**Kick-off: micro servo for small model aircraft**

Our client, a hobby brand, wants a micro RC servo that it can sell under its own name. It moves a rudder or elevator through a wire pushrod. We will have 100,000 a year made under contract. It is a cheap product, so cost comes first wherever performance allows.

**Performance**
- Stall torque 0.056 N m and 60° in 0.10 s unloaded, both at 4.8 V.
- Working load 0.27 kg at a pushrod 7 mm from the output axis.
- Free play at the horn no more than 3°.
- It need not hold position with the power off.

**Electrical**
- Receiver supply 4.8 to 6.0 V; about 1.3 W when stalled at 4.8 V.
- 50 Hz pulses: 1 to 2 ms gives 45° each way, and wider pulses give at least 75° each way.
- At least 120 mm of lead, with a three-way socket for 0.64 mm square pins at 2.54 mm pitch, plus in the middle. The lead must survive a 10 N pull.

**Fit**
- The model has a 21.5 x 11.9 mm cut-out and two 2.0 mm holes 26.4 mm apart.
- No more than 16 mm below the mounting face and 13.5 mm above it, horn included.
- Servos sit side by side, so only the horn may overhang the 11.9 mm width.
- The output takes horns with the 15-tooth, 3.9 mm spline. Supply a horn that lets the modeller choose the pushrod's position.
- No more than 7 g without lead and plug.

**Use**
- Dusty fields, damp air and hot cars; no immersion.
- Crashes strip gears. An owner with a small screwdriver should be able to open the servo and replace one.

The designer's answer:

Heights are measured from the underside of the case. x runs along the case toward the output, from its middle.

**1. What the pushrod asks of the servo**

The working load is 0.27 kg x 9.81 x 7 mm = 0.019 N m, a third of stall. At stall the pushrod sees 0.056 / 0.007 = 8 N. The full 6 V on the motor would raise the stall torque to about 0.056 x 6 / 4.8 = 0.070 N m. I check the gears against that; if they reach the 60% efficiency assumed below, the torque is a tenth higher.

**2. A small motor and a narrow window for the ratio**

A bought flat-can brushed motor, 8 mm across, 6 mm over its flats and 10 mm long, gives 0.5 mN m at stall and 22,000 rpm at 4.8 V. With 60% gear efficiency, torque needs at least 0.056 / (0.0005 x 0.6) = 187:1. Speed allows at most 22,000 / 100 = 220:1, before friction and run-up. I choose 205:1.

The motor stands upright under a deck, with the gears above it. Lying down, it would need a right-angle mesh. Upright, every gear is a plain spur gear on a parallel axis.

**3. Four stages on two axles**

The stages are 8:41, 9:42, 11:29 and 8:26. Three stages would save a gear. But with 3.25:1 kept at the output, the other two would need about 7.9:1 each. That is a 63-tooth wheel, 12.6 mm across at module 0.2, wider than the 11.9 mm allowed. With four stages the largest wheel is 8.7 mm over its tips.

The first and third gears share a fixed 0.8 mm pin. The second gear turns loosely on the potentiometer's shaft, under the output gear. The axles are 5.1 mm apart, and the motor is 4.9 mm from the pin. A worm would hold position without power, but nobody asks for that.

**4. Teeth that grow with the load**

- Modules rise from 0.2 to 0.3 and wheel faces from 0.8 to 2.4 mm.
- With the full 6 V at stall the last mesh would carry 0.070 / 0.0039 = 18 N.
- The motor pinion is nylon and the first gear acetal. The other three are 30% glass-filled nylon.
- Metal gears would survive more crashes, but they cost and weigh more, and a stripped gear can be replaced.

The output wheel's root stress is estimated at 68 MPa with the full 6 V at stall, against the 66 MPa that I allow. At 4.8 V it is a fifth lower. This is the train's weakest point, so the controller is to hold the motor to a mean of 4.8 V on any higher supply. Even with the extra tenth of torque, the wheel then sees 68 x 0.8 x 1.1 = 60 MPa. The stall torque must still be measured: past 0.056 x 66 / (68 x 0.8) = 0.068 N m, which takes 66% efficiency, the wheel is over my limit at 4.8 V too.

**5. Measuring the horn, not the motor**

The potentiometer sits directly on the output axis, so the control loop sees the gear play. Driving it from an earlier gear would hide that play. The output gear is 0.04 mm tight on the shaft's flat, so the wiper follows without lost motion. A round wall in the same socket takes the side load.

A lug on the output gear meets two ribs in the top cover at 90° each way, inside the potentiometer's 220° track.

**6. Carrying the side load of the pushrod**

The output runs in a brass bush in the top cover. The potentiometer's shaft supports its lower end in the deck. With the full 6 V at stall the pushrod's 10 N would load the bush with 10 x (25.45 - 13.5) / (21.4 - 13.5) = 15 N. The tooth force adds up to 18 / cos 25° x (18.95 - 13.5) / 7.9 = 14 N. Together that is at most 29 / (4.0 x 1.1) = 6.6 MPa. A ball bearing would be an expense that this pressure does not call for. The journal has 0.06 mm of play on diameter, because damp nylon swells inside brass. The idle gears have 0.03 mm.

**7. Three shells that open again**

The case has a middle shell and two covers in ABS, with walls of about 1.0 mm. The middle shell holds the motor, potentiometer and pin, so one moulding sets the lower ends of the gear axles. Ribs on the top cover's lip centre the upper ends. Splitting the case lengthwise would put a seam through every bearing seat.

Four 1.2 x 15 screws from below clamp all three shells, with about 2.8 mm of full thread in the top cover. Notches at the seams let a blade prise them apart.

**8. Board, lead and plug**

The board lies under the motor, whose terminals solder straight into it. They are offset, so a motor turned half round will not fit. The board carries a controller with a 10-bit converter, a 3.6 V regulator and a motor bridge. The model shows it bare; these parts must still be fitted into the 1.25 mm above the floor. One count is 220 / 1024 = 0.21°. Two equal resistors bring half the supply voltage, at most 3 V, to the same converter. From that the program sets the longest share of the time that the bridge may be on: 4.8 / 6 = 80% on a 6 V supply. It switches at 20 kHz, too fast for the gears to follow.

Three short wires with a slack loop reach the potentiometer. A three-core lead, with every core cut to about 140 mm, leaves low at the output end. There two jaws leave 0.65 mm for each 0.8 mm core, and two small teeth bite into it. The lead is packed in a figure of eight. Cut to lie side by side in a single coil, the inner core would have only about 110 mm outside the case.

**Making the parts**

- Shells, gears and horn: injection moulded. At 100,000 a year the tools pay back, and the idle gears come out with wheel and pinion in one shot. The shells have 0.6° of draft.
- Gear and axle bores: ground core pins, sized on the first shots and held to 0.01 mm. Gear centres are held to 0.02 mm.
- Idle gears: three shallow wells sink the gate stubs below the running face.
- Bush: turned and knurled brass, 4.8 mm outside.
- Label: die-cut PET film.
- Board: two-layer FR4, 0.6 mm thick, with all parts on the side facing the floor.
- Bought: motor, potentiometer, gear pin, two nylon shims, screws, plug and contacts.

**Assembly**

1. Press the gear pin into the middle case and the pinion onto the motor.
2. Snap in the potentiometer and press in the motor, both from below.
3. Drop on the first gear, second gear, spacer, third gear and thrust washer.
4. Push on the output gear with an anvil under the shaft's tail and the lug midway between the stops. Grease the teeth.
5. Press the bush into the top cover and fit the cover.
6. Load the controller's program. Solder the lead, then the board to the motor and the potentiometer's wires.
7. Lay the lead in its jaws, close the bottom and drive the four screws.
8. Fit the label, horn and horn screw, then sweep the range.

For a gear change, take off the horn, the four screws and the top cover. The output gear then pulls off its shaft, and the others lift out.

**Check against the brief**

| Target | Verdict |
|---|---|
| 0.056 N m stall at 4.8 V | To be tested: 0.5 mN m x 205 x 0.6 = 0.061 N m, with efficiency assumed; under 55% it needs a stronger motor |
| 60° in 0.10 s | Likely missed: 22,000 / 205 = 107 rpm gives 0.093 s. Getting the 0.5 g, 5 mm rotor up to speed adds about 0.007 s, which leaves nothing for gear friction. A faster motor with the same torque is needed, then a test |
| 0.27 kg at 7 mm | To be tested for wear; a third of stall |
| Play up to 3° | To be tested; estimated at 2° |
| 4.8 to 6.0 V | To be tested: with the motor held to 4.8 V the output wheel sees 68 x 0.8 x 1.1 = 60 MPa, against 66 allowed, but the program that holds it is still to be written. With the full 6 V at stall the wheel would be at least 2 MPa over, and the first gear's pinion and the horn's arms would have no margin |
| 1.3 W stalled | Met on the motor's rating: 4.8² / 18 ohm = 1.3 W. A faster motor with the same torque will take more, about 1.4 W for a tenth more speed |
| 45° and 75° each way | To be tested: the stops allow 90°, but the controller's program is still to be written |
| Lead 120 mm, standard socket | Met: 140 mm less 4 in the case and 2 in the plug leaves about 134 mm on every core; 2.54 mm pitch, red plus core in the middle |
| 10 N pull on the lead | To be tested; if the cores slip, the jaws need deeper teeth |
| Cut-out and holes | Body 21.2 x 11.6 mm and hole pitch met. The lead stands out into a 0.15 mm end gap, so the servo must be tipped in lead end first. That lets only about √(21.5² - 21.2²) = 3.6 mm of the lead end through before the far corner enters, or 4 mm as that corner is rounded. The lead's top is at 3.7 mm and must clear the plate's underside: most plates would pinch it. The exit must drop to the sloped heel, or the client allow a notch; to be tested |
| 16 mm below, 13.5 mm above | Met: 14.4 and 11.85 mm, to the top of the horn screw |
| Only the horn overhangs the width | Met: 11.6 mm at the widest |
| 15-tooth spline, free pushrod position | Met: four blank arms reach 8.8 mm |
| 7 g | Met: 6 g, which leaves 1 g for the board's parts |
| Dust, damp, heat | To be tested; stepped lips hinder dust, not water, and dust can still enter round the journal and the lead. The 66 MPa must be checked for damp nylon in a hot car |
| Gear change by the owner | To be tested: the output gear must come off to reach any other gear. The board covers the shaft's tail, so pressing it back on loads the potentiometer's hooks; if they give way, the board needs a hole for the anvil |
| Low cost | Not costed: moulds, parts and labour must be priced before release |

Two limits remain. A crash can still strip the plastic teeth. The supply must stay within 6 V, so five NiMH cells fresh off the charger need a regulator.

design.py (build123d, millimetres) builds the pieces and their assembly, and ends with product, the parts list, where each made piece names the folder of its shop programs. Its other words: bodies: what moves as one, the first standing still; joins: how the copies of a body hold; joints: a tree, each at 0 in the pose drawn; stops: copies that meet at the end of a range; couples: gears, screws, belts and cables; cables: drawn only; order: each copy with the way it comes from, and how far; show: about six seconds of the product at work; yearly: how many are made in a year; spec: the ratings, loads, sizes and flows of such a product; drives: what moves each axis; tools: tool points with their payload. Part 1 of 2:

FILE: design.py
"""Sub-micro RC servo, 6 g: three moulded shells, a four-stage spur train, a feedback potentiometer and a cross horn."""
import functools
import math

from build123d import *


# Case, outside. x runs toward the output end; length and width hold at the lower seam, from which all walls lean in.
LENGTH, WIDTH, CORNER_R, EDGE_R = 21.2, 11.6, 0.7, 0.3
LOW_SEAM, HIGH_SEAM, SHOULDER, TOWER_TOP = 3.7, 14.4, 19.5, 21.9
NOSE_SLOPE, HEEL_SLOPE = 1.8, 2.3  # the 45 degree faces above the motor and under the lead
TOWER_ARCS, TOWER_CHAMFER = ((1.3, 5.7), (4.3, 6.2)), 0.4  # centre and radius of the tower's two ends
COLLAR_D, COLLAR_TOP = 5.6, 22.3
TAB_SPAN, TAB_WIDTH, TAB_THICK, TAB_R, TAB_EDGE_R, TAB_PITCH, TAB_HOLE = 30.2, 9.8, 1.0, 1.0, 0.2, 26.4, 2.0
PRY_PITCH, PRY_LENGTH = 17.0, 2.2  # notches for prising the shells apart
DIMPLE_X, DIMPLE_D, DIMPLE_PIP, DIMPLE_DEPTH = -1.6, 1.5, 0.6, 0.15
PIT_PITCH, PIT_D = 4.8, 0.7
LABEL_X, LABEL_LENGTH, LABEL_WIDTH, LABEL_THICK, LABEL_R, LABEL_GAP = -6.7, 10.0, 3.0, 0.1, 0.5, 0.1

# Case, inside
WALL, DRAFT, LEAD_IN, INSIDE_R = 1.0, 0.6, 0.3, 0.25
DECK, GEAR_WALL, SHOULDER_WALL = 1.05, 1.05, 1.2  # thicker round the gears and under the label's recess
RIM, LIP, LIP_PLAY = 0.48, 0.5, 0.05  # each cover's lip stands inside a rim of the middle case
LIP_RIB_R, LIP_RIB_BITE, LIP_RIB_PITCH = 0.25, 0.02, 11.0  # six ribs centre the top cover in its rim without play
WELL_DEPTH, WELL_WIDTH, WINDOW_R = 0.5, 9.2, 3.3  # the gears stand in a well in the deck, which is open over the motor's face
DECK_TOP = HIGH_SEAM - LIP
WELL_FLOOR = DECK_TOP - WELL_DEPTH
MOTOR_FACE, POT_FACE = DECK_TOP - DECK, WELL_FLOOR - DECK  # where each bears on the deck from below
ROOF, TOWER_FOOT = TOWER_TOP - WALL, SHOULDER - 2 * WALL
SCREW_PITCH, HEAD_POST_R, POST_R, FOOT_POST_R = (17.8, 8.2), 1.45, 1.55, 1.65  # four screws from below
SCREW_D, SCREW_LENGTH, SCREW_HEAD = 1.2, 15, (1.9, 0.5)
SCREW_SEAT, SCREW_RECESS, SCREW_HOLE, SCREW_PILOT, SCREW_PILOT_DEPTHS = 2.2, 2.1, 1.3, 1.0, (3.8, 4.5)
SLEEVE_R, SLEEVE_MOUTH, SLEEVE_FLANK, MOTOR_SEAT, MOTOR_GRIP, PINION_HOLE = 5.15, 8.3, 2.5, 3.0, 7.0, 2.7  # the motor's sleeve
CORING, CORING_X, CORING_PITCH = (2.7, 1.5), -0.35, 7.8  # pockets that keep the walls even beside the gear pin
LEDGE_PITCH, LEDGE_REACH, LEDGE_GAP = 11.0, 0.6, 0.15  # ledges that keep the board, and the motor on it, from dropping
PRESS, PIN_PRESS, PLAY, POCKET_PLAY = 0.04, 0.01, 0.1, 0.15  # on diameters
# Bores of gears and seats are formed by ground core pins, sized on the first shots and held to 0.01.
RUN_PLAY, SEAT_PLAY, UNIT_PLAY = 0.03, 0.01, 0.02  # bearings, locating seats, and inside motor and potentiometer; on diameters
END_PLAY, AXIAL_GAP = 0.05, 0.15  # at each of a gear stack's three thrust faces, and between the output gear and the cover
WHEEL_GAP = 0.3  # between wheels that overlap: their end play takes 0.2 of it at most, and their tilt 0.09
RIB_R, RIB_BITE, MOTOR_RIB_ANGLE, POT_RIB_PITCH, POT_RIB_ANGLE = 0.3, 0.05, 60, 2.8, 35  # crush ribs take up the moulding's scatter
KEY_RIB_R, KEY_RIB_PITCH = 0.6, 3.6  # two ribs on each of the motor's flats clock it

# Axes
OUTPUT_X = 4.5
CENTRES, MOTOR_CENTRES = 5.1, 4.9  # held to 0.02 by pins in one half of each mould
PIN_X, MOTOR_X = OUTPUT_X - CENTRES, OUTPUT_X - CENTRES - MOTOR_CENTRES
SWING = 90  # each way from neutral

# Gear train, 205:1, greased. A stage is module, pinion teeth, wheel teeth, the wheel's face width
# With the full 6 V on a stalled motor the meshes would carry 0.8, 3, 7 and 18 N, so the last three gears are glass-filled.
# With all bearing play taken up, each mesh keeps a contact ratio of about 1.1.
STAGES = ((0.2, 8, 41, 0.8), (0.2, 9, 42, 0.9), (0.25, 11, 29, 1.5), (0.3, 8, 26, 2.4))
TOOTH_FORMS = ((20, 0.45, -0.45), (22.5, 0.35, -0.35), (22.5, 0.5, -0.07), (25, 0.4, -0.4))  # pressure angle, shift of pinion and wheel
FLANK_DEPTHS = ((0.85, 0.75), (0.85, 0.75), (0.9, 0.75), (0.85, 0.7))  # in modules, for pinion and wheel; a full round root lies below
BACKLASH, ADDENDUM = 0.1, (0.9, 1.0)  # in modules; the addendum for pinion and wheel
TOOTH_LEAD_IN = 0.15  # on the pinions' upper ends
GATE_RING, GATE_WELL_D, GATE_WELL_DEPTH = 2.2, 1.1, 0.25  # three wells under each idle gear sink the stubs of its gates
PAD_HEIGHT, PAD_D, SADDLE_D, SADDLE_FLAT = 0.2, 2.2, 3.6, 0.5  # the gears' seats on the deck
WASHER_D, WASHER_HOLE, WASHER_THICK = 2.3, 1.35, 0.1
SPACER_D, SPACER_HOLE, SPACER_THICK = 1.4, 0.85, WHEEL_GAP - END_PLAY  # between first and third gear, inside the second wheel's tips
FIRST_Z = WELL_FLOOR + PAD_HEIGHT + END_PLAY
WHEEL_Z = [FIRST_Z + sum(s[3] + WHEEL_GAP for s in STAGES[:k]) for k in range(4)]  # underside of each wheel
WHEELS_TOP = WHEEL_Z[3] + STAGES[3][3]
PIN_D, PIN_LENGTH, PIN_TOP, PIN_BOSS_D = 0.8, 10, 21.25, 2.6  # the pin is captive between two blind seats
PIN_BOSS_Z = WHEELS_TOP + END_PLAY + AXIAL_GAP
PINION_WIDTH, PINION_Z = 1.2, 13.55
JOURNAL_D, BUSH_D, BUSH_LENGTH, BUSH_SEAT, BUSH_CHAMFER = 4.0, 4.8, 1.2, 1.1, 0.1  # the bush is knurled outside
JOURNAL_PLAY = 0.06  # on the diameter; damp and heat swell the nylon journal in its brass bush
BUSH_Z = ROOF + BUSH_SEAT - BUSH_LENGTH
COLLAR_HOLE, THRUST_D, CORING_RING = 4.4, 4.7, (3.0, 5.0, 1.5)
LUG_R, LUG_ANGLE, STOP_INNER_R = 4.3, 3 * 360 / STAGES[3][2], 2.55  # the stop lug and the two ribs that it meets
GATE_NOTCH_WIDTH, GATE_NOTCH_DEPTH = 1.8, 0.5  # sinks the stub of the output gear's gate in the lug's rim, which sweeps past the screw posts
SPLINE_TEETH, SPLINE_D, SPLINE_ROOT, SPLINE_TOP, SPLINE_PLAY = 15, 3.9, 3.4, 25.1, 0.02  # the 15-tooth sub-micro servo spline, a push fit

# Horn. Its arms are blank, to be drilled for the pushrod.
HORN_ANGLE, HORN_SPAN, ARM_WIDTH, ARM_THICK, ARM_EDGE_R, ARM_ROOT_R = -36, 17.6, 3.1, 0.9, 0.3, 0.5
HUB_D, HUB_BOTTOM, HORN_TOP = 5.7, 22.5, 25.9
PUSHROD_R = 7.0
HORN_SCREW_HEAD, HORN_SCREW_SEAT, HORN_RECESS = (3.0, 0.55), 25.7, 3.2
HORN_SCREW_D, HORN_SCREW_LENGTH, HORN_HOLE, HORN_PILOT, HORN_PILOT_DEPTH = 1.7, 4.0, 1.85, 1.45, 3.9

# Motor, potentiometer, board, lead and plug
MOTOR_D, MOTOR_FLATS, MOTOR_LENGTH, MOTOR_SHAFT, MOTOR_NOSE, MOTOR_TAIL = 8.0, 6.0, 10.0, 0.6, (2.4, 0.5), (2.0, 0.5)
MOTOR_CAP, KNURL_RIDGES, KNURL_SIDE = (0.3, 0.4), 8, 0.06  # inset and height of the plastic end cap, which keeps the can off the board
ARMATURE_D, ARMATURE_Z, COMMUTATOR_D, COMMUTATOR_Z, AIR_GAP = 5.0, (-7.0, -1.5), 1.6, -9.0, 0.1
TERMINAL_PITCH, TERMINAL_D, TERMINAL_LENGTH, TERMINAL_HOLE = 5.4, 0.5, 1.3, 0.7
TERMINAL_OFFSET = 1.0  # both terminals stand toward one flat, so the board fits one polarity only
POT_D, POT_FLAT, POT_HEIGHT, POT_LUG_X, POT_LUG_PITCH, POT_LUG = 8.2, 3.6, 3.0, 2.9, 1.7, (0.3, 0.8, 1.5)
HOOK_Y, HOOK_WIDTH, HOOK_THICK, HOOK_BARB, HOOK_GAP, HOOK_ROOT, HOOK_NOSE = 4.0, 1.4, 0.5, 0.4, 0.1, 0.5, 0.7  # its two snap hooks
SHAFT_D, SHAFT_FLAT, SHAFT_TOP, WIPER = 1.3, 1.0, 20.7, (5.2, 0.9)  # its shaft and wiper disc
FLAT_LENGTH = 1.4  # only the tip is flatted: the shaft is full round where the output gear bends it
FLAT_BITE = 0.04  # the gear is this tight on the whole flat, so that the wiper follows without play
BOARD_X, BOARD_WIDTH, BOARD_THICK, BOARD_GAP, TAIL_HOLE = (-9.4, 8.6), 9.2, 0.6, 0.2, 2.3  # a thin board, so that its parts clear the floor
BOARD_TOP = MOTOR_FACE - MOTOR_LENGTH
POT_PADS_X, POT_PAD_PITCH, LEAD_PADS_X, LEAD_PAD_PITCH, WIRE_HOLE = 4.9, 1.2, 6.7, 1.4, 0.5
LEAD_D, LEAD_PITCH, POT_WIRE_D = 0.8, 0.82, 0.5
JAW_X, LEAD_PINCH = (9.0, 10.4), 0.15  # the lead is squeezed this much between a jaw on the bottom cover and one on the middle case
JAW_TEETH, JAW_TOOTH = (9.3, 9.9), (0.3, 0.1)  # two teeth on the lower jaw bite into the insulation
NOTCH_WIDTH, LEAD_Z = 3 * LEAD_PITCH + PLAY, LOW_SEAM - (LEAD_D - LEAD_PINCH) / 2
LOOP_X, LOOP_R = 2.3, 1.8  # slack in the potentiometer's wires
PLUG, PLUG_PITCH, PLUG_PIN = (14.0, 7.9, 2.6), 2.54, 0.64  # the three-way servo socket for a receiver's square pins
PLUG_BEVEL, PLUG_NOSE, PLUG_MOUTH, LATCH_WINDOW, CONTACT = 0.6, 1.0, 0.9, (2.5, 1.2), (11.0, 1.6)
CONTACT_X = PLUG[0] - PLUG_NOSE - CONTACT[0]
HANK_ANGLE, HANK_CENTRE, HANK_R, HANK_TURNS, HANK_RISE = 45, (18.0, -5.4), 4.0, 2, 0.95  # the lead lies in a figure of eight behind the case, two turns each way
HANK_SPREAD = 1.32  # between the cores in the second coil; it makes all three equally long
LEAD_STUB, HANK_ENTRY = 0.5, 11.0  # straight out of the notch, then round toward the coil
PLUG_REAR = (21.8, 4.9)  # like the coil's centre, along and across the hank's direction

LEAN = math.tan(math.radians(DRAFT))
UP, DOWN = (Align.CENTER, Align.CENTER, Align.MIN), (Align.CENTER, Align.CENTER, Align.MAX)
SCREWS = [(i * SCREW_PITCH[0] / 2, j * SCREW_PITCH[1] / 2) for i in (-1, 1) for j in (-1, 1)]


def polar(r, degrees):
    return r * math.cos(math.radians(degrees)), r * math.sin(math.radians(degrees))


def level(z):
    return Plane.XY.offset(z)


def lean(z):
    """How far the case's walls stand in at height z."""
    return abs(z - LOW_SEAM) * LEAN


def plan(z, inset=0.0):
    """The case's outline at height z, or a line that far inside it."""
    back = inset + lean(z)
    with BuildSketch() as outline:
        RectangleRounded(LENGTH - 2 * back, WIDTH - 2 * back, max(CORNER_R - back, EDGE_R))
    return outline.sketch


def posts(radius):
    """The four corners that the screws pass through."""
    with BuildSketch() as corners:
        with GridLocations(SCREW_PITCH[0] + 2 * radius, SCREW_PITCH[1] + 2 * radius, 2, 2):
            RectangleRounded(4 * radius, 4 * radius, radius)
    return corners.sketch


def profile(inset=0.0):
    """The case seen from the side, with its two slopes; it reaches past the end walls."""
    slide, run = inset * math.tan(math.radians(45 / 2)), 4
    nose, heel = -LENGTH / 2 + lean(SHOULDER) + NOSE_SLOPE + slide, LENGTH / 2 - HEEL_SLOPE - slide
    top = SHOULDER - inset
    with BuildSketch(Plane.XZ) as side:
        Polygon((nose - run, inset), (heel, inset), (heel + run, inset + run), (heel + run, top), (nose, top), (nose - run, top - run), align=None)
    return side.sketch


def tower(inset=0.0):
    """The gear tower's two round ends, which the case's sides cut to width; with an inset, the room in them."""
    top = ROOF if inset else TOWER_TOP
    with BuildPart() as oval:
        for x, r in TOWER_ARCS:
            with BuildSketch(Plane.XZ.shift_origin((x, 0, 0))) as half:
                Polygon((0, TOWER_FOOT), (r - inset + (top - TOWER_FOOT) * LEAN, TOWER_FOOT), (r - inset, top), (0, top), align=None)
                if not inset:
                    chamfer(half.vertices().group_by(Axis.Y)[-1].sort_by(Axis.X)[-1], TOWER_CHAMFER)
            revolve(axis=Axis((x, 0, 0), (0, 0, 1)))
    return oval.part


@functools.cache
def skin():
    """The outside of the whole case, from which the three shells are cut."""
    with BuildPart() as crown:
        extrude(level(TOWER_FOOT) * plan(TOWER_FOOT), TOWER_TOP - TOWER_FOOT, taper=DRAFT)
        chamfer(crown.edges().group_by(Axis.Z)[-1], TOWER_CHAMFER)
        add(tower(), mode=Mode.INTERSECT)
    with BuildPart() as case:
        extrude(level(LOW_SEAM) * plan(LOW_SEAM), SHOULDER - LOW_SEAM, taper=DRAFT)
        extrude(level(LOW_SEAM) * plan(LOW_SEAM), -LOW_SEAM, taper=DRAFT)
        extrude(profile(), WIDTH, both=True, mode=Mode.INTERSECT)
        fillet(case.faces().filter_by(lambda f: abs(f.normal_at().Z) > 0.5).edges(), EDGE_R)
        add(crown.part)
    return case.part


def room_plan(z, post_r, wall=WALL, grown=0.0, sleeve=False):
    """The room inside the walls at height z, less the screw posts and, in the middle case, the motor's sleeve."""
    with BuildSketch() as outline:
        add(plan(z, wall))
        add(posts(post_r + grown), mode=Mode.SUBTRACT)
        if sleeve:
            with Locations((MOTOR_X, 0)):
                Circle(SLEEVE_R + grown, mode=Mode.SUBTRACT)
            with Locations((MOTOR_X + SLEEVE_FLANK + grown, 0)):
                Rectangle(LENGTH, WIDTH, align=(Align.MAX, Align.CENTER), mode=Mode.SUBTRACT)
    return level(z) * outline.sketch


def room(mouth, floor, post_r, wall=WALL, end_wall=WALL, sleeve=False):
    """The drafted room in a shell."""
    with BuildPart() as hollow:
        extrude(profile(end_wall), WIDTH, both=True)
        add(tower(wall))
        loft([room_plan(z, post_r, wall, abs(z - mouth) * LEAN, sleeve) for z in (mouth, floor)], ruled=True, mode=Mode.INTERSECT)
    return hollow.part


def bore(d, depth, lead_in):
    """A cutter for a hole from z = 0 upward, with a lead-in at its mouth."""
    with BuildPart() as cutter:
        with BuildSketch(Plane.XZ):
            Polygon((0, 0), (d / 2 + lead_in / 2, 0), (d / 2, lead_in), (d / 2, depth), (0, depth), align=None)
        revolve(axis=Axis.Z)
    return cutter.part


def flatted(d, flat):
    """A circle with a flat on its -x side, that far from the centre."""
    with BuildSketch() as shape:
        Circle(d / 2)
        with Locations((-flat - d / 2, 0)):
            Rectangle(d, d, mode=Mode.SUBTRACT)
    return shape.sketch


def crush_rib(radius, length, slope=0.0):
    """A round rib from z = 0 downward, with a lead-in at its lower end."""
    lead_in = min(2 * LEAD_IN, length / 2)
    with BuildPart() as rib:
        with BuildSketch(Plane.XZ):
            Polygon((0, 0), (0, -length), (radius / 3, -length), (radius - slope * (length - lead_in), lead_in - length), (radius, 0), align=None)
        revolve(axis=Axis.Z)
    return rib.part


def shaft_flat():
    """What the flat takes from the potentiometer's shaft: from z = 0 upward, with a 45 degree run-out below."""
    face = SHAFT_D / 2 - SHAFT_FLAT
    with BuildPart() as cutter:
        with BuildSketch(Plane.XZ):
            Polygon((face, 0), (face, 2 * FLAT_LENGTH), (-SHAFT_D, 2 * FLAT_LENGTH), (-SHAFT_D, -SHAFT_D - face), align=None)
        extrude(amount=SHAFT_D, both=True)
    return cutter.part


def tip_radius(stage, wheel):
    return STAGES[stage][0] * (STAGES[stage][1 + wheel] / 2 + ADDENDUM[wheel] + TOOTH_FORMS[stage][1 + wheel])


def teeth(stage, wheel):
    """The involute outline of a stage's wheel or pinion, with a tooth on +x. Each root is one arc, tangent to both flanks."""
    module, count = STAGES[stage][0], STAGES[stage][1 + wheel]
    alpha, shift = math.radians(TOOTH_FORMS[stage][0]), TOOTH_FORMS[stage][1 + wheel]
    pitch_r, step = module * count / 2, 360 / count
    base_r, foot_r, tip_r = pitch_r * math.cos(alpha), pitch_r - module * (FLANK_DEPTHS[stage][wheel] - shift), tip_radius(stage, wheel)
    thickness, start_r = math.pi / 2 + 2 * shift * math.tan(alpha) - BACKLASH / 2, max(base_r, foot_r)
    flank = []
    for k in range(5):
        r = start_r + (tip_r - start_r) * (k / 4) ** 1.5
        roll = math.acos(base_r / r)
        flank.append((r, math.degrees(thickness / count + math.tan(alpha) - alpha - math.tan(roll) + roll)))
    rising, falling, foot = [polar(r, -a) for r, a in flank], [polar(r, a) for r, a in flank[::-1]], flank[0][1]
    with BuildLine() as tooth:
        Spline(rising)
        ThreePointArc(rising[-1], (tip_r, 0), falling[0])
        Spline(falling)
        if foot_r < base_r:  # radial below the base circle, clear of the wheel's tips
            Line(polar(foot_r, -foot), rising[0])
            Line(falling[-1], polar(foot_r, foot))
        TangentArc(polar(foot_r, foot), polar(foot_r, step - foot), tangent=polar(-1, foot - math.degrees(math.acos(base_r / start_r))))
    with BuildSketch() as outline:
        make_face([edge.rotate(Axis.Z, k * step) for k in range(count) for edge in tooth.edges()])
    return outline.sketch


def pinion_in_mesh(stage):
    """A stage's pinion with a tooth toward its wheel: on -x for the third, on +x for the others."""
    with BuildSketch() as outline:
        add(teeth(stage, wheel=False), rotation=180 if stage == 2 else 0)
    return outline.sketch


def wheel_in_mesh(stage):
    """A stage's wheel with a gap toward its pinion: on +x for the third, on -x for the others."""
    with BuildSketch() as outline:
        add(teeth(stage, wheel=True), rotation=(0 if stage == 2 else 180) + 180 / STAGES[stage][2])
    return outline.sketch


def serrations(grow=0.0):
    """The output spline's section."""
    step = 360 / SPLINE_TEETH
    tooth = ((SPLINE_ROOT, -0.4), (SPLINE_D, -0.1), (SPLINE_D, 0.1), (SPLINE_ROOT, 0.4))
    with BuildSketch() as section:
        Polygon(*[polar((d + grow) / 2, (k + part) * step) for k in range(SPLINE_TEETH) for d, part in tooth], align=None)
    return section.sketch


def make_top_cover():
    with BuildPart() as cover:
        with BuildSketch(level(HIGH_SEAM)):  # mounting tabs
            RectangleRounded(TAB_SPAN, TAB_WIDTH, TAB_R)
            with GridLocations(TAB_PITCH, 0, 2, 1):
                Circle(TAB_HOLE / 2, mode=Mode.SUBTRACT)
        extrude(amount=TAB_THICK)
        fillet(cover.faces().sort_by(Axis.Z)[-1].outer_wire().edges(), TAB_EDGE_R)
        add(skin())
        split(bisect_by=level(HIGH_SEAM), keep=Keep.TOP)
        with Locations((OUTPUT_X, 0, TOWER_TOP)):
            Cylinder(COLLAR_D / 2, COLLAR_TOP - TOWER_TOP, align=UP)
        with BuildSketch(level(TOWER_TOP)):  # ringed dimple and two pits
            with Locations((DIMPLE_X, 0)):
                Circle(DIMPLE_D / 2)
                Circle(DIMPLE_PIP / 2, mode=Mode.SUBTRACT)
            with GridLocations(0, PIT_PITCH, 1, 2):
                Circle(PIT_D / 2)
        extrude(amount=-DIMPLE_DEPTH, mode=Mode.SUBTRACT)
        with BuildSketch(level(SHOULDER)):  # the label's recess
            with Locations((LABEL_X, 0)):
                RectangleRounded(LABEL_WIDTH + 2 * LABEL_GAP, LABEL_LENGTH + 2 * LABEL_GAP, LABEL_R + LABEL_GAP)
        extrude(amount=-LABEL_THICK, mode=Mode.SUBTRACT)
        extrude(level(DECK_TOP) * plan(HIGH_SEAM, RIM + LIP_PLAY), LIP)
        inset = 2 * (lean(HIGH_SEAM) + RIM + LIP_RIB_R - LIP_RIB_BITE)
        for grid in ((LIP_RIB_PITCH, WIDTH - inset, 2, 2), (LENGTH - inset, 0, 2, 1)):  # centring ribs on the lip's sides and ends
            with Locations((0, 0, HIGH_SEAM)), GridLocations(*grid):
                add(crush_rib(LIP_RIB_R, LIP))
        add(room(DECK_TOP, TOWER_TOP, HEAD_POST_R, GEAR_WALL, SHOULDER_WALL), mode=Mode.SUBTRACT)
        for x, y in SCREWS:  # pilot holes, cored up to the wall
            with Locations((x, y, DECK_TOP)):
                add(bore(SCREW_PILOT, SCREW_PILOT_DEPTHS[x > 0], LEAD_IN), mode=Mode.SUBTRACT)
        with Locations((PIN_X, 0, PIN_BOSS_Z)):  # upper seat of the gear pin
            Cylinder(PIN_BOSS_D / 2, ROOF - PIN_BOSS_Z, align=UP)
            add(bore(PIN_D + SEAT_PLAY, PIN_TOP + 2 * END_PLAY - PIN_BOSS_Z, LEAD_IN), mode=Mode.SUBTRACT)
        with Locations((OUTPUT_X, 0, ROOF)):  # seat of the bush
            add(bore(BUSH_D - PRESS, BUSH_SEAT, LEAD_IN / 2), mode=Mode.SUBTRACT)
            Cylinder(COLLAR_HOLE / 2, COLLAR_TOP - ROOF, align=UP, mode=Mode.SUBTRACT)
        with BuildSketch(level(ROOF)):  # stop ribs
            with Locations(Location((OUTPUT_X, 0), SWING + LUG_ANGLE / 2)), Locations((STOP_INNER_R, 0)):
                Rectangle(WIDTH / 2 - WALL / 3 - STOP_INNER_R, WALL, align=(Align.MIN, Align.MIN))
            mirror(about=Plane.XZ)
        extrude(amount=WHEELS_TOP + AXIAL_GAP - ROOF)
    return cover.part


def make_middle_case():
    mouth, pot_floor = LOW_SEAM + LIP, POT_FACE - POT_HEIGHT
    with BuildPart() as case:
        add(skin())
        split(bisect_by=level(LOW_SEAM), keep=Keep.TOP)
        split(bisect_by=level(HIGH_SEAM), keep=Keep.BOTTOM)
        for seam, z in ((LOW_SEAM, LOW_SEAM), (HIGH_SEAM, DECK_TOP)):  # rebates for the covers' lips, and pry notches
            with BuildSketch(level(z)):
                add(plan(seam, RIM))
                with GridLocations(PRY_PITCH, WIDTH, 2, 2):
                    Rectangle(PRY_LENGTH, 2 * WALL)
            extrude(amount=LIP, mode=Mode.SUBTRACT)
        add(room(mouth, pot_floor, POST_R, sleeve=True), mode=Mode.SUBTRACT)
        with BuildSketch(level(LOW_SEAM)):  # upper jaw of the lead's clamp, on a rib up the end wall
            with Locations((JAW_X[0], 0)):
                Rectangle(LENGTH / 2 - RIM / 2 - JAW_X[0], NOTCH_WIDTH - 2 * LIP_PLAY, align=(Align.MIN, Align.CENTER))
        extrude(amount=pot_floor - LOW_SEAM, taper=-DRAFT)
        with BuildSketch(level(WELL_FLOOR)):  # the gears' well, and room round the pinion
            SlotCenterPoint(((PIN_X + OUTPUT_X) / 2, 0), (OUTPUT_X, 0), WELL_WIDTH)
            with Locations((MOTOR_X, 0)):
                Circle(PINION_HOLE / 2)
        extrude(amount=WELL_DEPTH, mode=Mode.SUBTRACT)
        with BuildSketch(level(MOTOR_FACE)):  # window, where the well's floor would be too thin
            with Locations((PIN_X, 0)):
                Circle(WELL_WIDTH / 2)
            with Locations((MOTOR_X, 0)):
                Circle(WINDOW_R, mode=Mode.INTERSECT)
        extrude(amount=WELL_FLOOR - MOTOR_FACE, mode=Mode.SUBTRACT)
        with BuildSketch(Plane.XZ.shift_origin((MOTOR_X, 0, 0))):  # motor pocket: a drafted guide, a lead-in, and a straight seat
            seat, step = (MOTOR_D + PLAY) / 2, MOTOR_FACE - MOTOR_SEAT
            Polygon((0, mouth), (SLEEVE_MOUTH / 2, mouth), (SLEEVE_MOUTH / 2 - (step - mouth) * LEAN, step - LEAD_IN), (seat, step), (seat, MOTOR_FACE),
                    (0, MOTOR_FACE), align=None)
        revolve(axis=Axis((MOTOR_X, 0, 0), (0, 0, 1)), mode=Mode.SUBTRACT)
        with Locations((MOTOR_X, 0, MOTOR_FACE)):
            add(bore(MOTOR_NOSE[0] + SEAT_PLAY, DECK, LEAD_IN), mode=Mode.SUBTRACT)  # pilot for the motor's nose
            with GridLocations(*polar(MOTOR_D + 2 * (RIB_R - RIB_BITE), MOTOR_RIB_ANGLE), 2, 2):
                add(crush_rib(RIB_R, MOTOR_GRIP))
            with GridLocations(MOTOR_FLATS + SEAT_PLAY + 2 * KEY_RIB_R, KEY_RIB_PITCH, 2, 2):  # these meet the flats before the crush ribs grip
                add(crush_rib(KEY_RIB_R, MOTOR_FACE - mouth, LEAN))
        with BuildSketch(level(pot_floor)):  # the potentiometer's pocket
            with Locations((OUTPUT_X, 0)):
                add(flatted(POT_D + POCKET_PLAY, POT_FLAT + POCKET_PLAY / 2))
        extrude(amount=POT_HEIGHT, mode=Mode.SUBTRACT)
        chamfer(case.edges(Select.LAST).group_by(Axis.Z)[0], LEAD_IN * 2 / 3)
        with Locations((OUTPUT_X, 0, POT_FACE)):  # two ribs on its flat and two opposite hold it against turning
            on_flat = [(RIB_BITE - RIB_R - POT_FLAT, k * POT_RIB_PITCH / 2) for k in (-1, 1)]
            with Locations(*on_flat, *[polar(POT_D / 2 + RIB_R - RIB_BITE, k * POT_RIB_ANGLE) for k in (-1, 1)]):
                add(crush_rib(RIB_R, POT_HEIGHT - LEAD_IN))
            with GridLocations(0, 2 * HOOK_Y - HOOK_THICK - HOOK_BARB, 1, 2):  # slots for its hooks
                Box(HOOK_WIDTH + 2 * HOOK_GAP, HOOK_THICK + HOOK_BARB + PLAY, DECK, align=UP, mode=Mode.SUBTRACT)
        with BuildSketch(level(pot_floor)):
            with Locations((CORING_X, 0)), GridLocations(0, CORING_PITCH, 1, 2):
                SlotOverall(*CORING)
        extrude(amount=POT_HEIGHT, mode=Mode.SUBTRACT)
        with Locations((PIN_X, 0, WELL_FLOOR)):  # pad under the first gear
            Cylinder(PAD_D / 2, PAD_HEIGHT, align=UP)
        with Locations(Location((PIN_X, 0, WELL_FLOOR + PAD_HEIGHT), (180, 0, 0))):
            add(bore(PIN_D - PIN_PRESS, WELL_FLOOR + PAD_HEIGHT - PIN_TOP + PIN_LENGTH, LEAD_IN), mode=Mode.SUBTRACT)
        with BuildSketch(level(WELL_FLOOR)):  # saddle under the second gear, cut back to clear the first
            with Locations((OUTPUT_X, 0)):
                add(flatted(SADDLE_D, SADDLE_FLAT))
        extrude(amount=WHEEL_Z[1] - END_PLAY - WELL_FLOOR)
        with Locations((OUTPUT_X, 0, POT_FACE)):
            add(bore(SHAFT_D + RUN_PLAY, WHEEL_Z[1] - POT_FACE, LEAD_IN), mode=Mode.SUBTRACT)
        with Locations(level(POT_FACE)), Locations(*SCREWS):
            Cone(SCREW_HOLE / 2 + (POT_FACE - mouth) * LEAN, SCREW_HOLE / 2, POT_FACE - mouth, align=DOWN, mode=Mode.SUBTRACT)
            Cylinder(SCREW_HOLE / 2, DECK_TOP - POT_FACE, align=UP, mode=Mode.SUBTRACT)
    return case.part


def make_bottom_cover():
    mouth, hollow = LOW_SEAM + LIP, room(LOW_SEAM, 0, FOOT_POST_R)
    with BuildPart() as cover:
        add(skin())
        split(bisect_by=level(LOW_SEAM), keep=Keep.BOTTOM)
        extrude(level(LOW_SEAM) * plan(LOW_SEAM, RIM + LIP_PLAY), LIP)
        add(hollow.fillet(INSIDE_R, hollow.faces().filter_by(lambda f: f.normal_at().Z < -0.5).edges()), mode=Mode.SUBTRACT)
        extrude(room_plan(LOW_SEAM, FOOT_POST_R), LIP, mode=Mode.SUBTRACT)
        with Locations((0, 0, WALL)), GridLocations(LEDGE_PITCH, WIDTH - 2 * WALL, 2, 2):  # ledges under the board's edges
            Box(WALL, 2 * LEDGE_REACH, BOARD_TOP - BOARD_THICK - LEDGE_GAP - WALL, align=UP)
        with Locations((MOTOR_X, 0, BOARD_TOP)):  # the posts give way to the motor
            Cylinder((MOTOR_D + POCKET_PLAY) / 2, mouth, align=UP, mode=Mode.SUBTRACT)
        with Locations(*SCREWS):
            Cylinder(SCREW_RECESS / 2, SCREW_SEAT, align=UP, mode=Mode.SUBTRACT)
            Cylinder(SCREW_HOLE / 2, mouth, align=UP, mode=Mode.SUBTRACT)
        sill = LOW_SEAM - LEAD_D
        with Locations((LENGTH / 2, 0, sill)):  # the lead's notch, which the middle case closes
            Box(4 * WALL, NOTCH_WIDTH, LEAD_D + LIP, align=UP, mode=Mode.SUBTRACT)
        with BuildSketch(Plane.XZ):  # lower jaw of the lead's clamp
            (inner, outer), face = JAW_X, sill + LEAD_PINCH
            Polygon((inner, sill + inner - outer), (outer, sill), (outer - LEAD_PINCH, face), (inner, face), align=None)
            with Locations(*[(x, face) for x in JAW_TEETH]):
                Trapezoid(*JAW_TOOTH, 45, align=(Align.CENTER, Align.MIN))
        extrude(amount=NOTCH_WIDTH / 2, both=True)
    return cover.part


def make_label():
    with BuildPart() as label:
        with BuildSketch():
            RectangleRounded(LABEL_WIDTH, LABEL_LENGTH, LABEL_R)
        extrude(amount=LABEL_THICK)
    return label.part


def make_motor_pinion():
    with BuildPart() as pinion:
        extrude(pinion_in_mesh(0), PINION_WIDTH)
        add(bore(MOTOR_SHAFT, PINION_WIDTH, LEAD_IN / 2), mode=Mode.SUBTRACT)
    return pinion.part


def compound_gear(stage, height, axle):
    """The wheel of one stage, with the next stage's pinion on top of it."""
    face = STAGES[stage][3]
    with BuildPart() as gear:
        extrude(wheel_in_mesh(stage), face)
        extrude(level(face) * pinion_in_mesh(stage + 1), height - face)
        with BuildSketch(Plane.XZ):  # the pinion's teeth lead the next wheel into mesh
            tip = tip_radius(stage + 1, wheel=False)
            Polygon((tip - TOOTH_LEAD_IN, height), (tip + TOOTH_LEAD_IN, height - 2 * TOOTH_LEAD_IN), (tip + TOOTH_LEAD_IN, height), align=None)
        revolve(axis=Axis.Z, mode=Mode.SUBTRACT)
        add(bore(axle + RUN_PLAY, height, LEAD_IN), mode=Mode.SUBTRACT)
        with PolarLocations(GATE_RING, 3):
            Cone(GATE_WELL_D / 2, (GATE_WELL_D - GATE_WELL_DEPTH) / 2, GATE_WELL_DEPTH, align=UP, mode=Mode.SUBTRACT)
    return gear.part


def make_first_gear():
    return compound_gear(0, WHEEL_Z[2] - WHEEL_GAP - WHEEL_Z[0], PIN_D)


def make_second_gear():
    return compound_gear(1, WHEEL_Z[3] - WASHER_THICK - END_PLAY - WHEEL_Z[1], SHAFT_D)


def make_third_gear():
    return compound_gear(2, PIN_BOSS_Z - END_PLAY - WHEEL_Z[2], PIN_D)


def make_output_gear():
    foot = WHEEL_Z[3]
    shoulder, depth, journal = BUSH_Z - END_PLAY - foot, SHAFT_TOP - foot, (JOURNAL_D - JOURNAL_PLAY) / 2
    with BuildPart() as socket:  # its round wall bears the side load, its flat wedges the shaft, whose tip seats on its floor
        add(bore(SHAFT_D + SEAT_PLAY, depth, LEAD_IN))
        with Locations((FLAT_BITE, 0, depth - FLAT_LENGTH + 2 * END_PLAY)):
            add(shaft_flat(), mode=Mode.SUBTRACT)
    with BuildPart() as gear:
        extrude(wheel_in_mesh(3), STAGES[3][3])
        Cylinder(THRUST_D / 2, shoulder, align=UP)
        Cylinder(journal, COLLAR_TOP - LEAD_IN - foot, align=UP)
        with Locations((0, 0, COLLAR_TOP - foot)):  # leads the bush from the spline onto the journal
            Cone(journal, (SPLINE_D + SPLINE_PLAY) / 2, LEAD_IN, align=DOWN)
        with BuildSketch(Plane.XZ.rotated((0, 0, -LUG_ANGLE / 2))):  # stop lug, on a solid stretch of the rim that never meshes
            Rectangle(LUG_R, shoulder, align=(Align.MIN, Align.MIN))
        revolve(axis=Axis.Z, revolution_arc=LUG_ANGLE)
        with BuildSketch():  # gate notch, with 45 degree flanks
            with Locations((LUG_R, 0)):
                Trapezoid(GATE_NOTCH_WIDTH + 4 * GATE_NOTCH_DEPTH, 2 * GATE_NOTCH_DEPTH, 45, rotation=90)
        extrude(amount=shoulder, mode=Mode.SUBTRACT)
        with BuildSketch(level(COLLAR_TOP - foot)):
            add(serrations(), rotation=HORN_ANGLE)
        extrude(amount=SPLINE_TOP - COLLAR_TOP)
        with BuildSketch(Plane.XZ):  # lead-in on the spline's teeth
            top = SPLINE_TOP - foot
            Polygon((SPLINE_D / 2 - LEAD_IN, top), (SPLINE_D / 2 + LEAD_IN, top - 2 * LEAD_IN), (SPLINE_D / 2 + LEAD_IN, top), align=None)
        revolve(axis=Axis.Z, mode=Mode.SUBTRACT)
        with Locations(Location((0, 0, top), (180, 0, 0))):
            add(bore(HORN_PILOT, HORN_PILOT_DEPTH, LEAD_IN), mode=Mode.SUBTRACT)
        with BuildSketch():  # coring
            Circle(CORING_RING[1] / 2)
            Circle(CORING_RING[0] / 2, mode=Mode.SUBTRACT)
        extrude(amount=CORING_RING[2], mode=Mode.SUBTRACT)
        fillet(gear.edges(Select.LAST).group_by(Axis.Z)[-1], INSIDE_R)
        add(socket.part, mode=Mode.SUBTRACT)
    return gear.part


def make_output_bush():
    with BuildPart() as bush:
        with BuildSketch(Plane.XZ) as section:
            with Locations((JOURNAL_D / 2, 0)):
                Rectangle((BUSH_D - JOURNAL_D) / 2, BUSH_LENGTH, align=(Align.MIN, Align.MIN))
            chamfer(section.vertices().group_by(Axis.Y)[-1], BUSH_CHAMFER)
        revolve(axis=Axis.Z)
    return bush.part


def make_horn():
    height = HORN_TOP - HUB_BOTTOM
    with BuildPart() as horn:
        with BuildSketch(level(height - ARM_THICK)) as cross:
            SlotOverall(HORN_SPAN, ARM_WIDTH)
            SlotOverall(HORN_SPAN, ARM_WIDTH, rotation=90)
            Circle(HUB_D / 2)
            fillet([v for v in cross.vertices() if math.hypot(v.X, v.Y) < HUB_D], ARM_ROOT_R)
        extrude(amount=ARM_THICK)
        fillet(horn.edges().group_by(Axis.Z)[-1], ARM_EDGE_R)
        Cone(HUB_D / 2 - (height - ARM_THICK) * LEAN, HUB_D / 2, height - ARM_THICK, align=UP)
        extrude(serrations(SPLINE_PLAY), SPLINE_TOP - HUB_BOTTOM, mode=Mode.SUBTRACT)
        Cone(SPLINE_D / 2 + LEAD_IN / 2, SPLINE_ROOT / 2 - LEAD_IN / 2, 2 * LEAD_IN, align=UP, mode=Mode.SUBTRACT)
        with Locations((0, 0, height)):
            CounterBoreHole(HORN_HOLE / 2, HORN_RECESS / 2, HORN_TOP - HORN_SCREW_SEAT)
    return horn.part


def cross_head_screw(d, length, head):
    """A thread-forming miniature screw with a low pan head."""
    head_d, head_height = head
    with BuildPart() as screw:
        Cylinder(head_d / 2, head_height, align=UP)
        fillet(screw.edges().group_by(Axis.Z)[-1], head_height / 2)
        Cylinder(d / 2, length, align=DOWN)
        chamfer(screw.edges().group_by(Axis.Z)[0], d / 5)
        for plane in (Plane.XZ, Plane.YZ):
            with BuildSketch(plane):
                Polygon((-0.3 * head_d, head_height), (-d / 8, -d / 8), (d / 8, -d / 8), (0.3 * head_d, head_height), align=None)
            extrude(amount=d / 8, both=True, mode=Mode.SUBTRACT)
    return screw.part


def make_case_screw():
    return cross_head_screw(SCREW_D, SCREW_LENGTH, SCREW_HEAD)


def make_horn_screw():
    return cross_head_screw(HORN_SCREW_D, HORN_SCREW_LENGTH, HORN_SCREW_HEAD)


def make_gear_pin():
    with BuildPart() as pin:
        Cylinder(PIN_D / 2, PIN_LENGTH, align=UP)
        chamfer(pin.edges().filter_by(GeomType.CIRCLE), PIN_D / 10)
    return pin.part


def shim(d, hole, thick):
    with BuildPart() as washer:
        Cylinder(d / 2, thick, align=UP)
        Hole(hole / 2)
    return washer.part


def make_thrust_washer():
    return shim(WASHER_D, WASHER_HOLE, WASHER_THICK)


def make_spacer_washer():
    return shim(SPACER_D, SPACER_HOLE, SPACER_THICK)


def rotor_section(shaft_r, end, gap=0.0):
    """Half a section of the rotor, or of the room that it turns in."""
    core, drum = ARMATURE_D / 2 + gap, COMMUTATOR_D / 2 + gap
    tail, low, high = COMMUTATOR_Z - gap, ARMATURE_Z[0] - gap, ARMATURE_Z[1] + gap
    with BuildSketch() as section:
        Polygon((0, end), (0, tail), (drum, tail), (drum, low), (core, low), (core, high), (shaft_r, high), (shaft_r, end), align=None)
    return section.sketch


def can_section(inset=0.0):
    """The motor seen along its shaft: round, with a flat toward each end of the case."""
    with BuildSketch() as section:
        Circle(MOTOR_D / 2 - inset)
        Rectangle(MOTOR_FLATS - 2 * inset, 2 * MOTOR_D, mode=Mode.INTERSECT)
    return section.sketch


def make_motor():
    """Can, magnets and end cap; its front face is z = 0."""
    with BuildPart() as motor:
        extrude(can_section(), MOTOR_CAP[1] - MOTOR_LENGTH)
        chamfer(motor.edges().group_by(Axis.Z)[-1], LEAD_IN)
        extrude(level(-MOTOR_LENGTH) * can_section(MOTOR_CAP[0]), MOTOR_CAP[1])
        Cylinder(MOTOR_NOSE[0] / 2, MOTOR_NOSE[1], align=UP)
        with Locations((0, 0, -MOTOR_LENGTH)):
            Cylinder(MOTOR_TAIL[0] / 2, MOTOR_TAIL[1], align=DOWN)
            with Locations((TERMINAL_OFFSET, 0)), GridLocations(0, TERMINAL_PITCH, 1, 2):
                Cylinder(TERMINAL_D / 2, TERMINAL_LENGTH, align=DOWN)
        with BuildSketch(Plane.XZ):  # air gap round the armature, and the shaft's bore
            add(rotor_section((MOTOR_SHAFT + UNIT_PLAY) / 2, MOTOR_NOSE[1], AIR_GAP))
        revolve(axis=Axis.Z, mode=Mode.SUBTRACT)
    return motor.part


def make_motor_rotor():
    """Shaft, commutator and wound armature."""
    end = PINION_Z + PINION_WIDTH - MOTOR_FACE
    with BuildPart() as rotor:
        with BuildSketch(Plane.XZ):
            add(rotor_section(MOTOR_SHAFT / 2, end))
        revolve(axis=Axis.Z)
        with Locations((0, 0, end)):  # seat of the pinion
            Cylinder((MOTOR_SHAFT + PIN_PRESS) / 2, PINION_WIDTH, align=DOWN)
        chamfer(rotor.edges().group_by(Axis.Z)[-1], MOTOR_SHAFT / 8)
        with Locations((0, 0, end - LEAD_IN)), PolarLocations(MOTOR_SHAFT / 2, KNURL_RIDGES):  # the knurl bites into the pinion
            Box(KNURL_SIDE, KNURL_SIDE, PINION_WIDTH - LEAD_IN, rotation=(0, 0, 45), align=DOWN)
    return rotor.part


def make_potentiometer():
    """Housing with its track, three solder lugs, and two hooks that snap through the deck; its top face is z = 0."""
    root, back, catch = HOOK_ROOT - POT_HEIGHT, HOOK_Y - HOOK_THICK, DECK + HOOK_GAP
    with BuildPart() as pot:
        extrude(flatted(POT_D, POT_FLAT), -POT_HEIGHT)
        with Locations((POT_LUG_X, 0, -POT_HEIGHT)), GridLocations(0, POT_LUG_PITCH, 1, 3):
            Box(*POT_LUG, align=DOWN)
        with Locations((0, 0, root)), GridLocations(0, 2 * HOOK_Y, 1, 2):
            Box(HOOK_WIDTH + 4 * HOOK_GAP, 2 * (HOOK_THICK + HOOK_BARB), POT_HEIGHT, align=UP, mode=Mode.SUBTRACT)
        with BuildSketch(Plane.YZ):
            Polygon((back, root), (HOOK_Y, root), (HOOK_Y, catch), (HOOK_Y + HOOK_BARB, catch), (HOOK_Y - HOOK_GAP, catch + HOOK_NOSE), (back, catch + HOOK_NOSE), align=None)
            mirror(about=Plane.YZ)
        extrude(amount=HOOK_WIDTH / 2, both=True)
        with Locations((0, 0, -POT_HEIGHT / 2)):
            Cylinder(WIPER[0] / 2 + HOOK_GAP, WIPER[1] + 2 * END_PLAY, mode=Mode.SUBTRACT)
        Cylinder((SHAFT_D + UNIT_PLAY) / 2, POT_HEIGHT, align=DOWN, mode=Mode.SUBTRACT)
    return pot.part


def make_potentiometer_shaft():
    """Stainless shaft with its wiper disc, and a flat for the output gear."""
    with BuildPart() as shaft:
        with Locations((0, 0, SHAFT_TOP - POT_FACE)):
            Cylinder(SHAFT_D / 2, SHAFT_TOP - POT_FACE + POT_HEIGHT, align=DOWN)
        chamfer(shaft.edges().group_by(Axis.Z)[-1], SHAFT_D / 10)
        with Locations((0, 0, -POT_HEIGHT / 2)):
            Cylinder(WIPER[0] / 2, WIPER[1])
        with Locations((0, 0, SHAFT_TOP - FLAT_LENGTH - POT_FACE)):
            add(shaft_flat(), mode=Mode.SUBTRACT)
    return shaft.part


def board_outline():
    """The board's edge, notched for the screw posts, with a hole for the motor's tail."""
    with BuildSketch() as outline:
        with Locations((sum(BOARD_X) / 2, 0)):
            Rectangle(BOARD_X[1] - BOARD_X[0], BOARD_WIDTH)
        add(posts(FOOT_POST_R + BOARD_GAP), mode=Mode.SUBTRACT)
        with Locations((MOTOR_X, 0)):
            Circle(TAIL_HOLE / 2, mode=Mode.SUBTRACT)
    return outline.sketch


def make_control_board():
    """The bare board. It lies upside down in the case, with its parts toward the floor."""
    with BuildPart() as board:
        with BuildSketch():
            add(board_outline())
            with Locations((MOTOR_X + TERMINAL_OFFSET, 0)), GridLocations(0, TERMINAL_PITCH, 1, 2):
                Circle(TERMINAL_HOLE / 2, mode=Mode.SUBTRACT)
            for x, pitch in ((POT_PADS_X, POT_PAD_PITCH), (LEAD_PADS_X, LEAD_PAD_PITCH)):
                with Locations((x, 0)), GridLocations(0, pitch, 1, 3):
                    Circle(WIRE_HOLE / 2, mode=Mode.SUBTRACT)
        extrude(amount=BOARD_THICK)
    return board.part


def make_plug_housing():
    """The wires enter at x = 0; two bevelled edges key it in the receiver."""
    length, width, height = PLUG
    with BuildPart() as plug:
        Box(length, width, height, align=(Align.MIN, Align.CENTER, Align.CENTER))
        chamfer(plug.edges().filter_by(Axis.X).group_by(Axis.Z)[0], PLUG_BEVEL)
        with GridLocations(0, PLUG_PITCH, 1, 3):
            Box(length - PLUG_NOSE, CONTACT[1], CONTACT[1], align=(Align.MIN, Align.CENTER, Align.CENTER), mode=Mode.SUBTRACT)
            Box(length, PLUG_MOUTH, PLUG_MOUTH, align=(Align.MIN, Align.CENTER, Align.CENTER), mode=Mode.SUBTRACT)
            with Locations((length / 2, 0, 0)):  # latch windows
                Box(*LATCH_WINDOW, height, align=UP, mode=Mode.SUBTRACT)
    return plug.part


def make_plug_contact():
    length, side = CONTACT
    with BuildPart() as contact:
        Box(length, side, side, align=(Align.MIN, Align.CENTER, Align.CENTER))
        with Locations((length, 0, 0)):
            Box(length / 2, PLUG_PIN, PLUG_PIN, align=(Align.MAX, Align.CENTER, Align.CENTER), mode=Mode.SUBTRACT)
    return contact.part


def on_hank(along, across, z, heading):
    """A place and a direction of the coiled lead, from the hank's own axes."""
    (x, y), (u, v) = polar(along, HANK_ANGLE), polar(across, HANK_ANGLE + 90)
    return [x + u, y + v, z], [*polar(1, HANK_ANGLE + heading), 0]


def lead_core(k):
    """One core (k = -1, 0, 1) from its pad, through the notch and round both coils to its contact."""
    side, (along, across) = k * LEAD_PITCH, HANK_CENTRE
    way = [([LEAD_PADS_X, k * LEAD_PAD_PITCH, BOARD_TOP + LEAD_D / 2], [1, 0, 0]),
           ([JAW_X[0], side, LEAD_Z], [1, 0, 0]), ([LENGTH / 2 + LEAD_STUB, side, LEAD_Z], [1, 0, 0]),
           on_hank(HANK_ENTRY, across - HANK_R + side, LEAD_Z - LEAD_D, 0)]
    for quarter in range(4 * HANK_TURNS + 1):  # first coil, turning left
        u, v = polar(HANK_R - side, 90 * quarter - 90)
        way.append(on_hank(along + u, across + v, LEAD_D / 2 + HANK_RISE * quarter / 4, 90 * quarter))
    for quarter in range(1, 4 * HANK_TURNS + 1):  # second coil, turning right
        u, v = polar(HANK_R + k * HANK_SPREAD, 90 - 90 * quarter)
        way.append(on_hank(along + u, across - 2 * HANK_R + v, LEAD_D / 2 + HANK_RISE * (HANK_TURNS + quarter / 4), -90 * quarter))
    top, reach = LEAD_D / 2 + 2 * HANK_RISE * HANK_TURNS, (PLUG_REAR[1] - across + HANK_R) / 2
    way.append(on_hank(PLUG_REAR[0], across - HANK_R + side, top, 0))
    way.append(on_hank(PLUG_REAR[0] + reach - k * (LEAD_PITCH + PLUG_PITCH) / 2, PLUG_REAR[1] - reach, (top + PLUG[2] / 2) / 2, 90))
    way += [on_hank(PLUG_REAR[0] - depth, PLUG_REAR[1] - k * PLUG_PITCH, PLUG[2] / 2, 180) for depth in (0, CONTACT_X)]
    return [["case", *point] for point in way]


def pot_wire(k):
    """One wire (k = -1, 0, 1) from its lug to its pad, in a loop that lets the board be lifted."""
    z, y = POT_FACE - POT_HEIGHT - POT_LUG[2] + POT_WIRE_D, k * POT_PAD_PITCH
    way = [([OUTPUT_X + POT_LUG_X - POT_LUG[0] / 2, k * POT_LUG_PITCH, z], [-1, 0, 0]), ([LOOP_X, y, z], [-1, 0, 0]),
           ([LOOP_X - LOOP_R, y, z - LOOP_R], [0, 0, -1]), ([LOOP_X, y, z - 2 * LOOP_R], [1, 0, 0]), ([POT_PADS_X, y, BOARD_TOP], [0, 0, -1])]
    return [["case", *point] for point in way]

if __name__ == "__main__":
    case_screw, contact = make_case_screw(), make_plug_contact()
    plug = Location(on_hank(*PLUG_REAR, PLUG[2] / 2, 0)[0], (0, 0, HANK_ANGLE + 180))
    assembly = Compound(children=[
        Location((0, 0, 0)) * make_middle_case(),  # Middle case-1
        Location((0, 0, 0)) * make_top_cover(),  # Top cover-1
        Location((0, 0, 0)) * make_bottom_cover(),  # Bottom cover-1
        *[Location((x, y, SCREW_SEAT), (180, 0, 0)) * case_screw for x, y in SCREWS],  # Case screw
        Location((LABEL_X, 0, SHOULDER - LABEL_THICK)) * make_label(),  # Label-1
        Location((MOTOR_X, 0, MOTOR_FACE)) * make_motor(),  # Motor-1
        Location((MOTOR_X, 0, MOTOR_FACE)) * make_motor_rotor(),  # Motor rotor-1
        Location((MOTOR_X, 0, PINION_Z)) * make_motor_pinion(),  # Motor pinion-1
        Location((PIN_X, 0, PIN_TOP - PIN_LENGTH)) * make_gear_pin(),  # Gear pin-1
        Location((PIN_X, 0, WHEEL_Z[0])) * make_first_gear(),  # First gear-1
        Location((OUTPUT_X, 0, WHEEL_Z[1])) * make_second_gear(),  # Second gear-1
        Location((PIN_X, 0, WHEEL_Z[2] - SPACER_THICK)) * make_spacer_washer(),  # Spacer washer-1
        Location((PIN_X, 0, WHEEL_Z[2])) * make_third_gear(),  # Third gear-1
        Location((OUTPUT_X, 0, WHEEL_Z[3] - WASHER_THICK)) * make_thrust_washer(),  # Thrust washer-1
        Location((OUTPUT_X, 0, WHEEL_Z[3])) * make_output_gear(),  # Output gear-1
        Location((OUTPUT_X, 0, BUSH_Z)) * make_output_bush(),  # Output bush-1
        Location((OUTPUT_X, 0, HUB_BOTTOM), (0, 0, HORN_ANGLE)) * make_horn(),  # Horn-1
        Location((OUTPUT_X, 0, HORN_SCREW_SEAT), (0, 0, HORN_ANGLE)) * make_horn_screw(),  # Horn screw-1
        Location((OUTPUT_X, 0, POT_FACE)) * make_potentiometer(),  # Potentiometer-1
        Location((OUTPUT_X, 0, POT_FACE)) * make_potentiometer_shaft(),  # Potentiometer shaft-1
        Location((0, 0, BOARD_TOP), (180, 0, 0)) * make_control_board(),  # Control board-1
        plug * make_plug_housing(),  # Plug housing-1
        *[plug * Location((CONTACT_X, k * PLUG_PITCH, 0)) * contact for k in (-1, 0, 1)],  # Plug contact
    ])

MOTOR = "flat-can DC motor 8 x 6 x 10, 4.8 V, 22000 rpm, 0.5 mN m at stall, 18 ohm, knurled shaft"
POT = "servo potentiometer 5k linear, 220 degrees, stainless shaft"
SOCKET = "servo lead plug, 3-way socket 2.54 with crimp contacts, DC supply 4.8 to 6 V, 3 A"
ABOVE, BELOW = [0, 0, 1], [0, 0, -1]


def self_tapping(d, pitch, length):
    return [{"male": True, "d": d, "pitch": -pitch, "from": [0, 0, 0], "to": [0, 0, -length]}]


def hinge(name, x, z, **more):
    return {"name": name, "type": "hinge", "on": "case", "moves": name, "at": [x, 0, z], "axis": [0, 0, 1], **more}


def mesh(stage, follows, drive, pinion, wheel):
    return {"follows": follows, "drive": drive, "ratio": -STAGES[stage][2] / STAGES[stage][1], "between": [pinion, wheel]}


product = {
    "name": "Sub-micro RC servo, 6 g",
    "yearly": 100000,
    "pieces": {
        "Top cover": {"folder": "top_cover", "material": "ABS", "finish": "black plastic"},
        "Middle case": {"folder": "middle_case", "material": "ABS", "finish": "black plastic"},
        "Bottom cover": {"folder": "bottom_cover", "material": "ABS", "finish": "black plastic"},
        "Label": {"folder": "label", "material": "PET", "finish": "#5a5a56 plastic"},
        "Motor pinion": {"folder": "motor_pinion", "material": "PA6", "finish": "white plastic"},
        "First gear": {"folder": "first_gear", "material": "acetal (POM)", "finish": "white plastic"},
        "Second gear": {"folder": "second_gear", "material": "PA6-GF30", "finish": "white plastic"},
        "Third gear": {"folder": "third_gear", "material": "PA6-GF30", "finish": "white plastic"},
        "Output gear": {"folder": "output_gear", "material": "PA6-GF30", "finish": "white plastic"},
        "Output bush": {"folder": "output_bush", "material": "brass C360", "finish": "brass"},
        "Horn": {"folder": "horn", "material": "PA6", "finish": "#dcdbd6 plastic"},
        "Control board": {"folder": "control_board", "material": "FR4", "finish": "green plastic"},
        "Motor": {"bought": MOTOR, "material": "steel", "finish": "nickel", "grams": 1.4},
        "Motor rotor": {"bought": MOTOR, "material": "steel", "finish": "copper", "grams": 0.5},
        "Potentiometer": {"bought": POT, "material": "PA6", "finish": "green plastic", "grams": 0.3},
        "Potentiometer shaft": {"bought": POT, "material": "stainless steel 303", "finish": "steel", "grams": 0.15},
        "Gear pin": {"bought": "hardened and ground dowel pin 0.8 x 10", "material": "bearing steel 100Cr6", "finish": "steel", "grams": 0.04},
        "Thrust washer": {"bought": "nylon shim washer 1.35 x 2.3 x 0.1", "material": "PA6", "finish": "white plastic", "grams": 0.001},
        "Spacer washer": {"bought": "nylon shim washer 0.85 x 1.4 x 0.25", "material": "PA6", "finish": "white plastic", "grams": 0.001},
        "Case screw": {"bought": "thread-forming pan head screw 1.2 x 15, cross recess", "material": "steel", "finish": "nickel", "grams": 0.11,
                       "threads": self_tapping(SCREW_D, 0.35, SCREW_LENGTH)},
        "Horn screw": {"bought": "thread-forming pan head screw 1.7 x 4, cross recess", "material": "steel", "finish": "blackened steel", "grams": 0.08,
                       "threads": self_tapping(HORN_SCREW_D, 0.5, HORN_SCREW_LENGTH)},
        "Plug housing": {"bought": SOCKET, "material": "PBT-GF30", "finish": "black plastic", "grams": 0.2},
        "Plug contact": {"bought": SOCKET, "material": "phosphor bronze", "finish": "gold", "grams": 0.05},
    },
    "bodies": {
        "case": ["Middle case-1", "Top cover-1", "Bottom cover-1"],
        "output": ["Output gear-1", "Horn-1", "Horn screw-1", "Potentiometer shaft-1", "Thrust washer-1"],  # the washer floats
        "third gear": ["Third gear-1", "Spacer washer-1"],  # the washer floats
        "second gear": ["Second gear-1"],
        "first gear": ["First gear-1"],
        "rotor": ["Motor rotor-1", "Motor pinion-1"],
    },
    "joins": [
        ["Gear pin-1", "Middle case-1", "press"],
        ["Motor-1", "Middle case-1", "press"],
        ["Potentiometer-1", "Middle case-1", "snap"],
        ["Motor pinion-1", "Motor rotor-1", "press"],
        ["Output bush-1", "Top cover-1", "press"],
        ["Control board-1", "Motor-1", "solder"],
        ["Label-1", "Top cover-1", "glue"],
    ],
    "joints": [
        hinge("output", OUTPUT_X, ROOF, range=[-SWING, SWING]),  # from stop to stop
        hinge("third gear", PIN_X, WHEEL_Z[2]),
        hinge("second gear", OUTPUT_X, WHEEL_Z[1]),
        hinge("first gear", PIN_X, WHEEL_Z[0]),
        hinge("rotor", MOTOR_X, MOTOR_FACE),
    ],
    "stops": [{"joint": "output", "at": end, "between": ["Output gear-1", "Top cover-1"]} for end in (-SWING, SWING)],
    "couples": [
        mesh(3, "third gear", "output", "Third gear-1", "Output gear-1"),
        mesh(2, "second gear", "third gear", "Second gear-1", "Third gear-1"),
        mesh(1, "first gear", "second gear", "First gear-1", "Second gear-1"),
        mesh(0, "rotor", "first gear", "Motor pinion-1", "First gear-1"),
    ],
    # 0.5 mN m x 205 x 60% gives 0.061 N m at stall; 22000 rpm / 205 gives 60 degrees in 0.1 s.
    "drives": [{"joint": "output", "by": ["Motor-1", "Motor rotor-1"], "rated": 0.019, "peak": 0.056, "speed": 600, "brake": False}],
    "tools": [{"on": "Horn-1", "at": [OUTPUT_X + polar(PUSHROD_R, HORN_ANGLE)[0], polar(PUSHROD_R, HORN_ANGLE)[1], HORN_TOP], "payload_kg": 0.27}],
    # VBAT: 4.8 to 6 V from the receiver, a mean of up to about 0.27 A at stall and 0.5 A in a reversal; red and brown cores to J1. It feeds the bridge U3 and the regulator U2.
    # +3V6: from U2, 4 mA; it feeds the controller U1 and the potentiometer, and wakes the bridge.
    # Command: pulses at 50 Hz, 1 to 2 ms for 45 degrees each way, 0.55 to 2.45 ms for 85; orange core to J1, through R1 to U1.
    # Motor: driven and braked by U3 (1.8 A); its two terminals are soldered into the board at M1.
    # Voltage limit: two equal resistors bring half of VBAT to U1's converter; U1 switches U3 at 20 kHz, on for at most 4.8 V / VBAT of the time.
    # Potentiometer: three wires to RV1; the wiper goes to U1's 10-bit converter, 0.21 degrees a count. There is no holding brake, fan or stop button.
    "cables": [
        *[{"d": LEAD_D, "finish": f"{colour} plastic", "through": lead_core(k)} for k, colour in ((-1, "brown"), (0, "red"), (1, "orange"))],
        *[{"d": POT_WIRE_D, "finish": f"{colour} plastic", "through": pot_wire(k)} for k, colour in ((-1, "red"), (0, "white"), (1, "black"))],
    ],
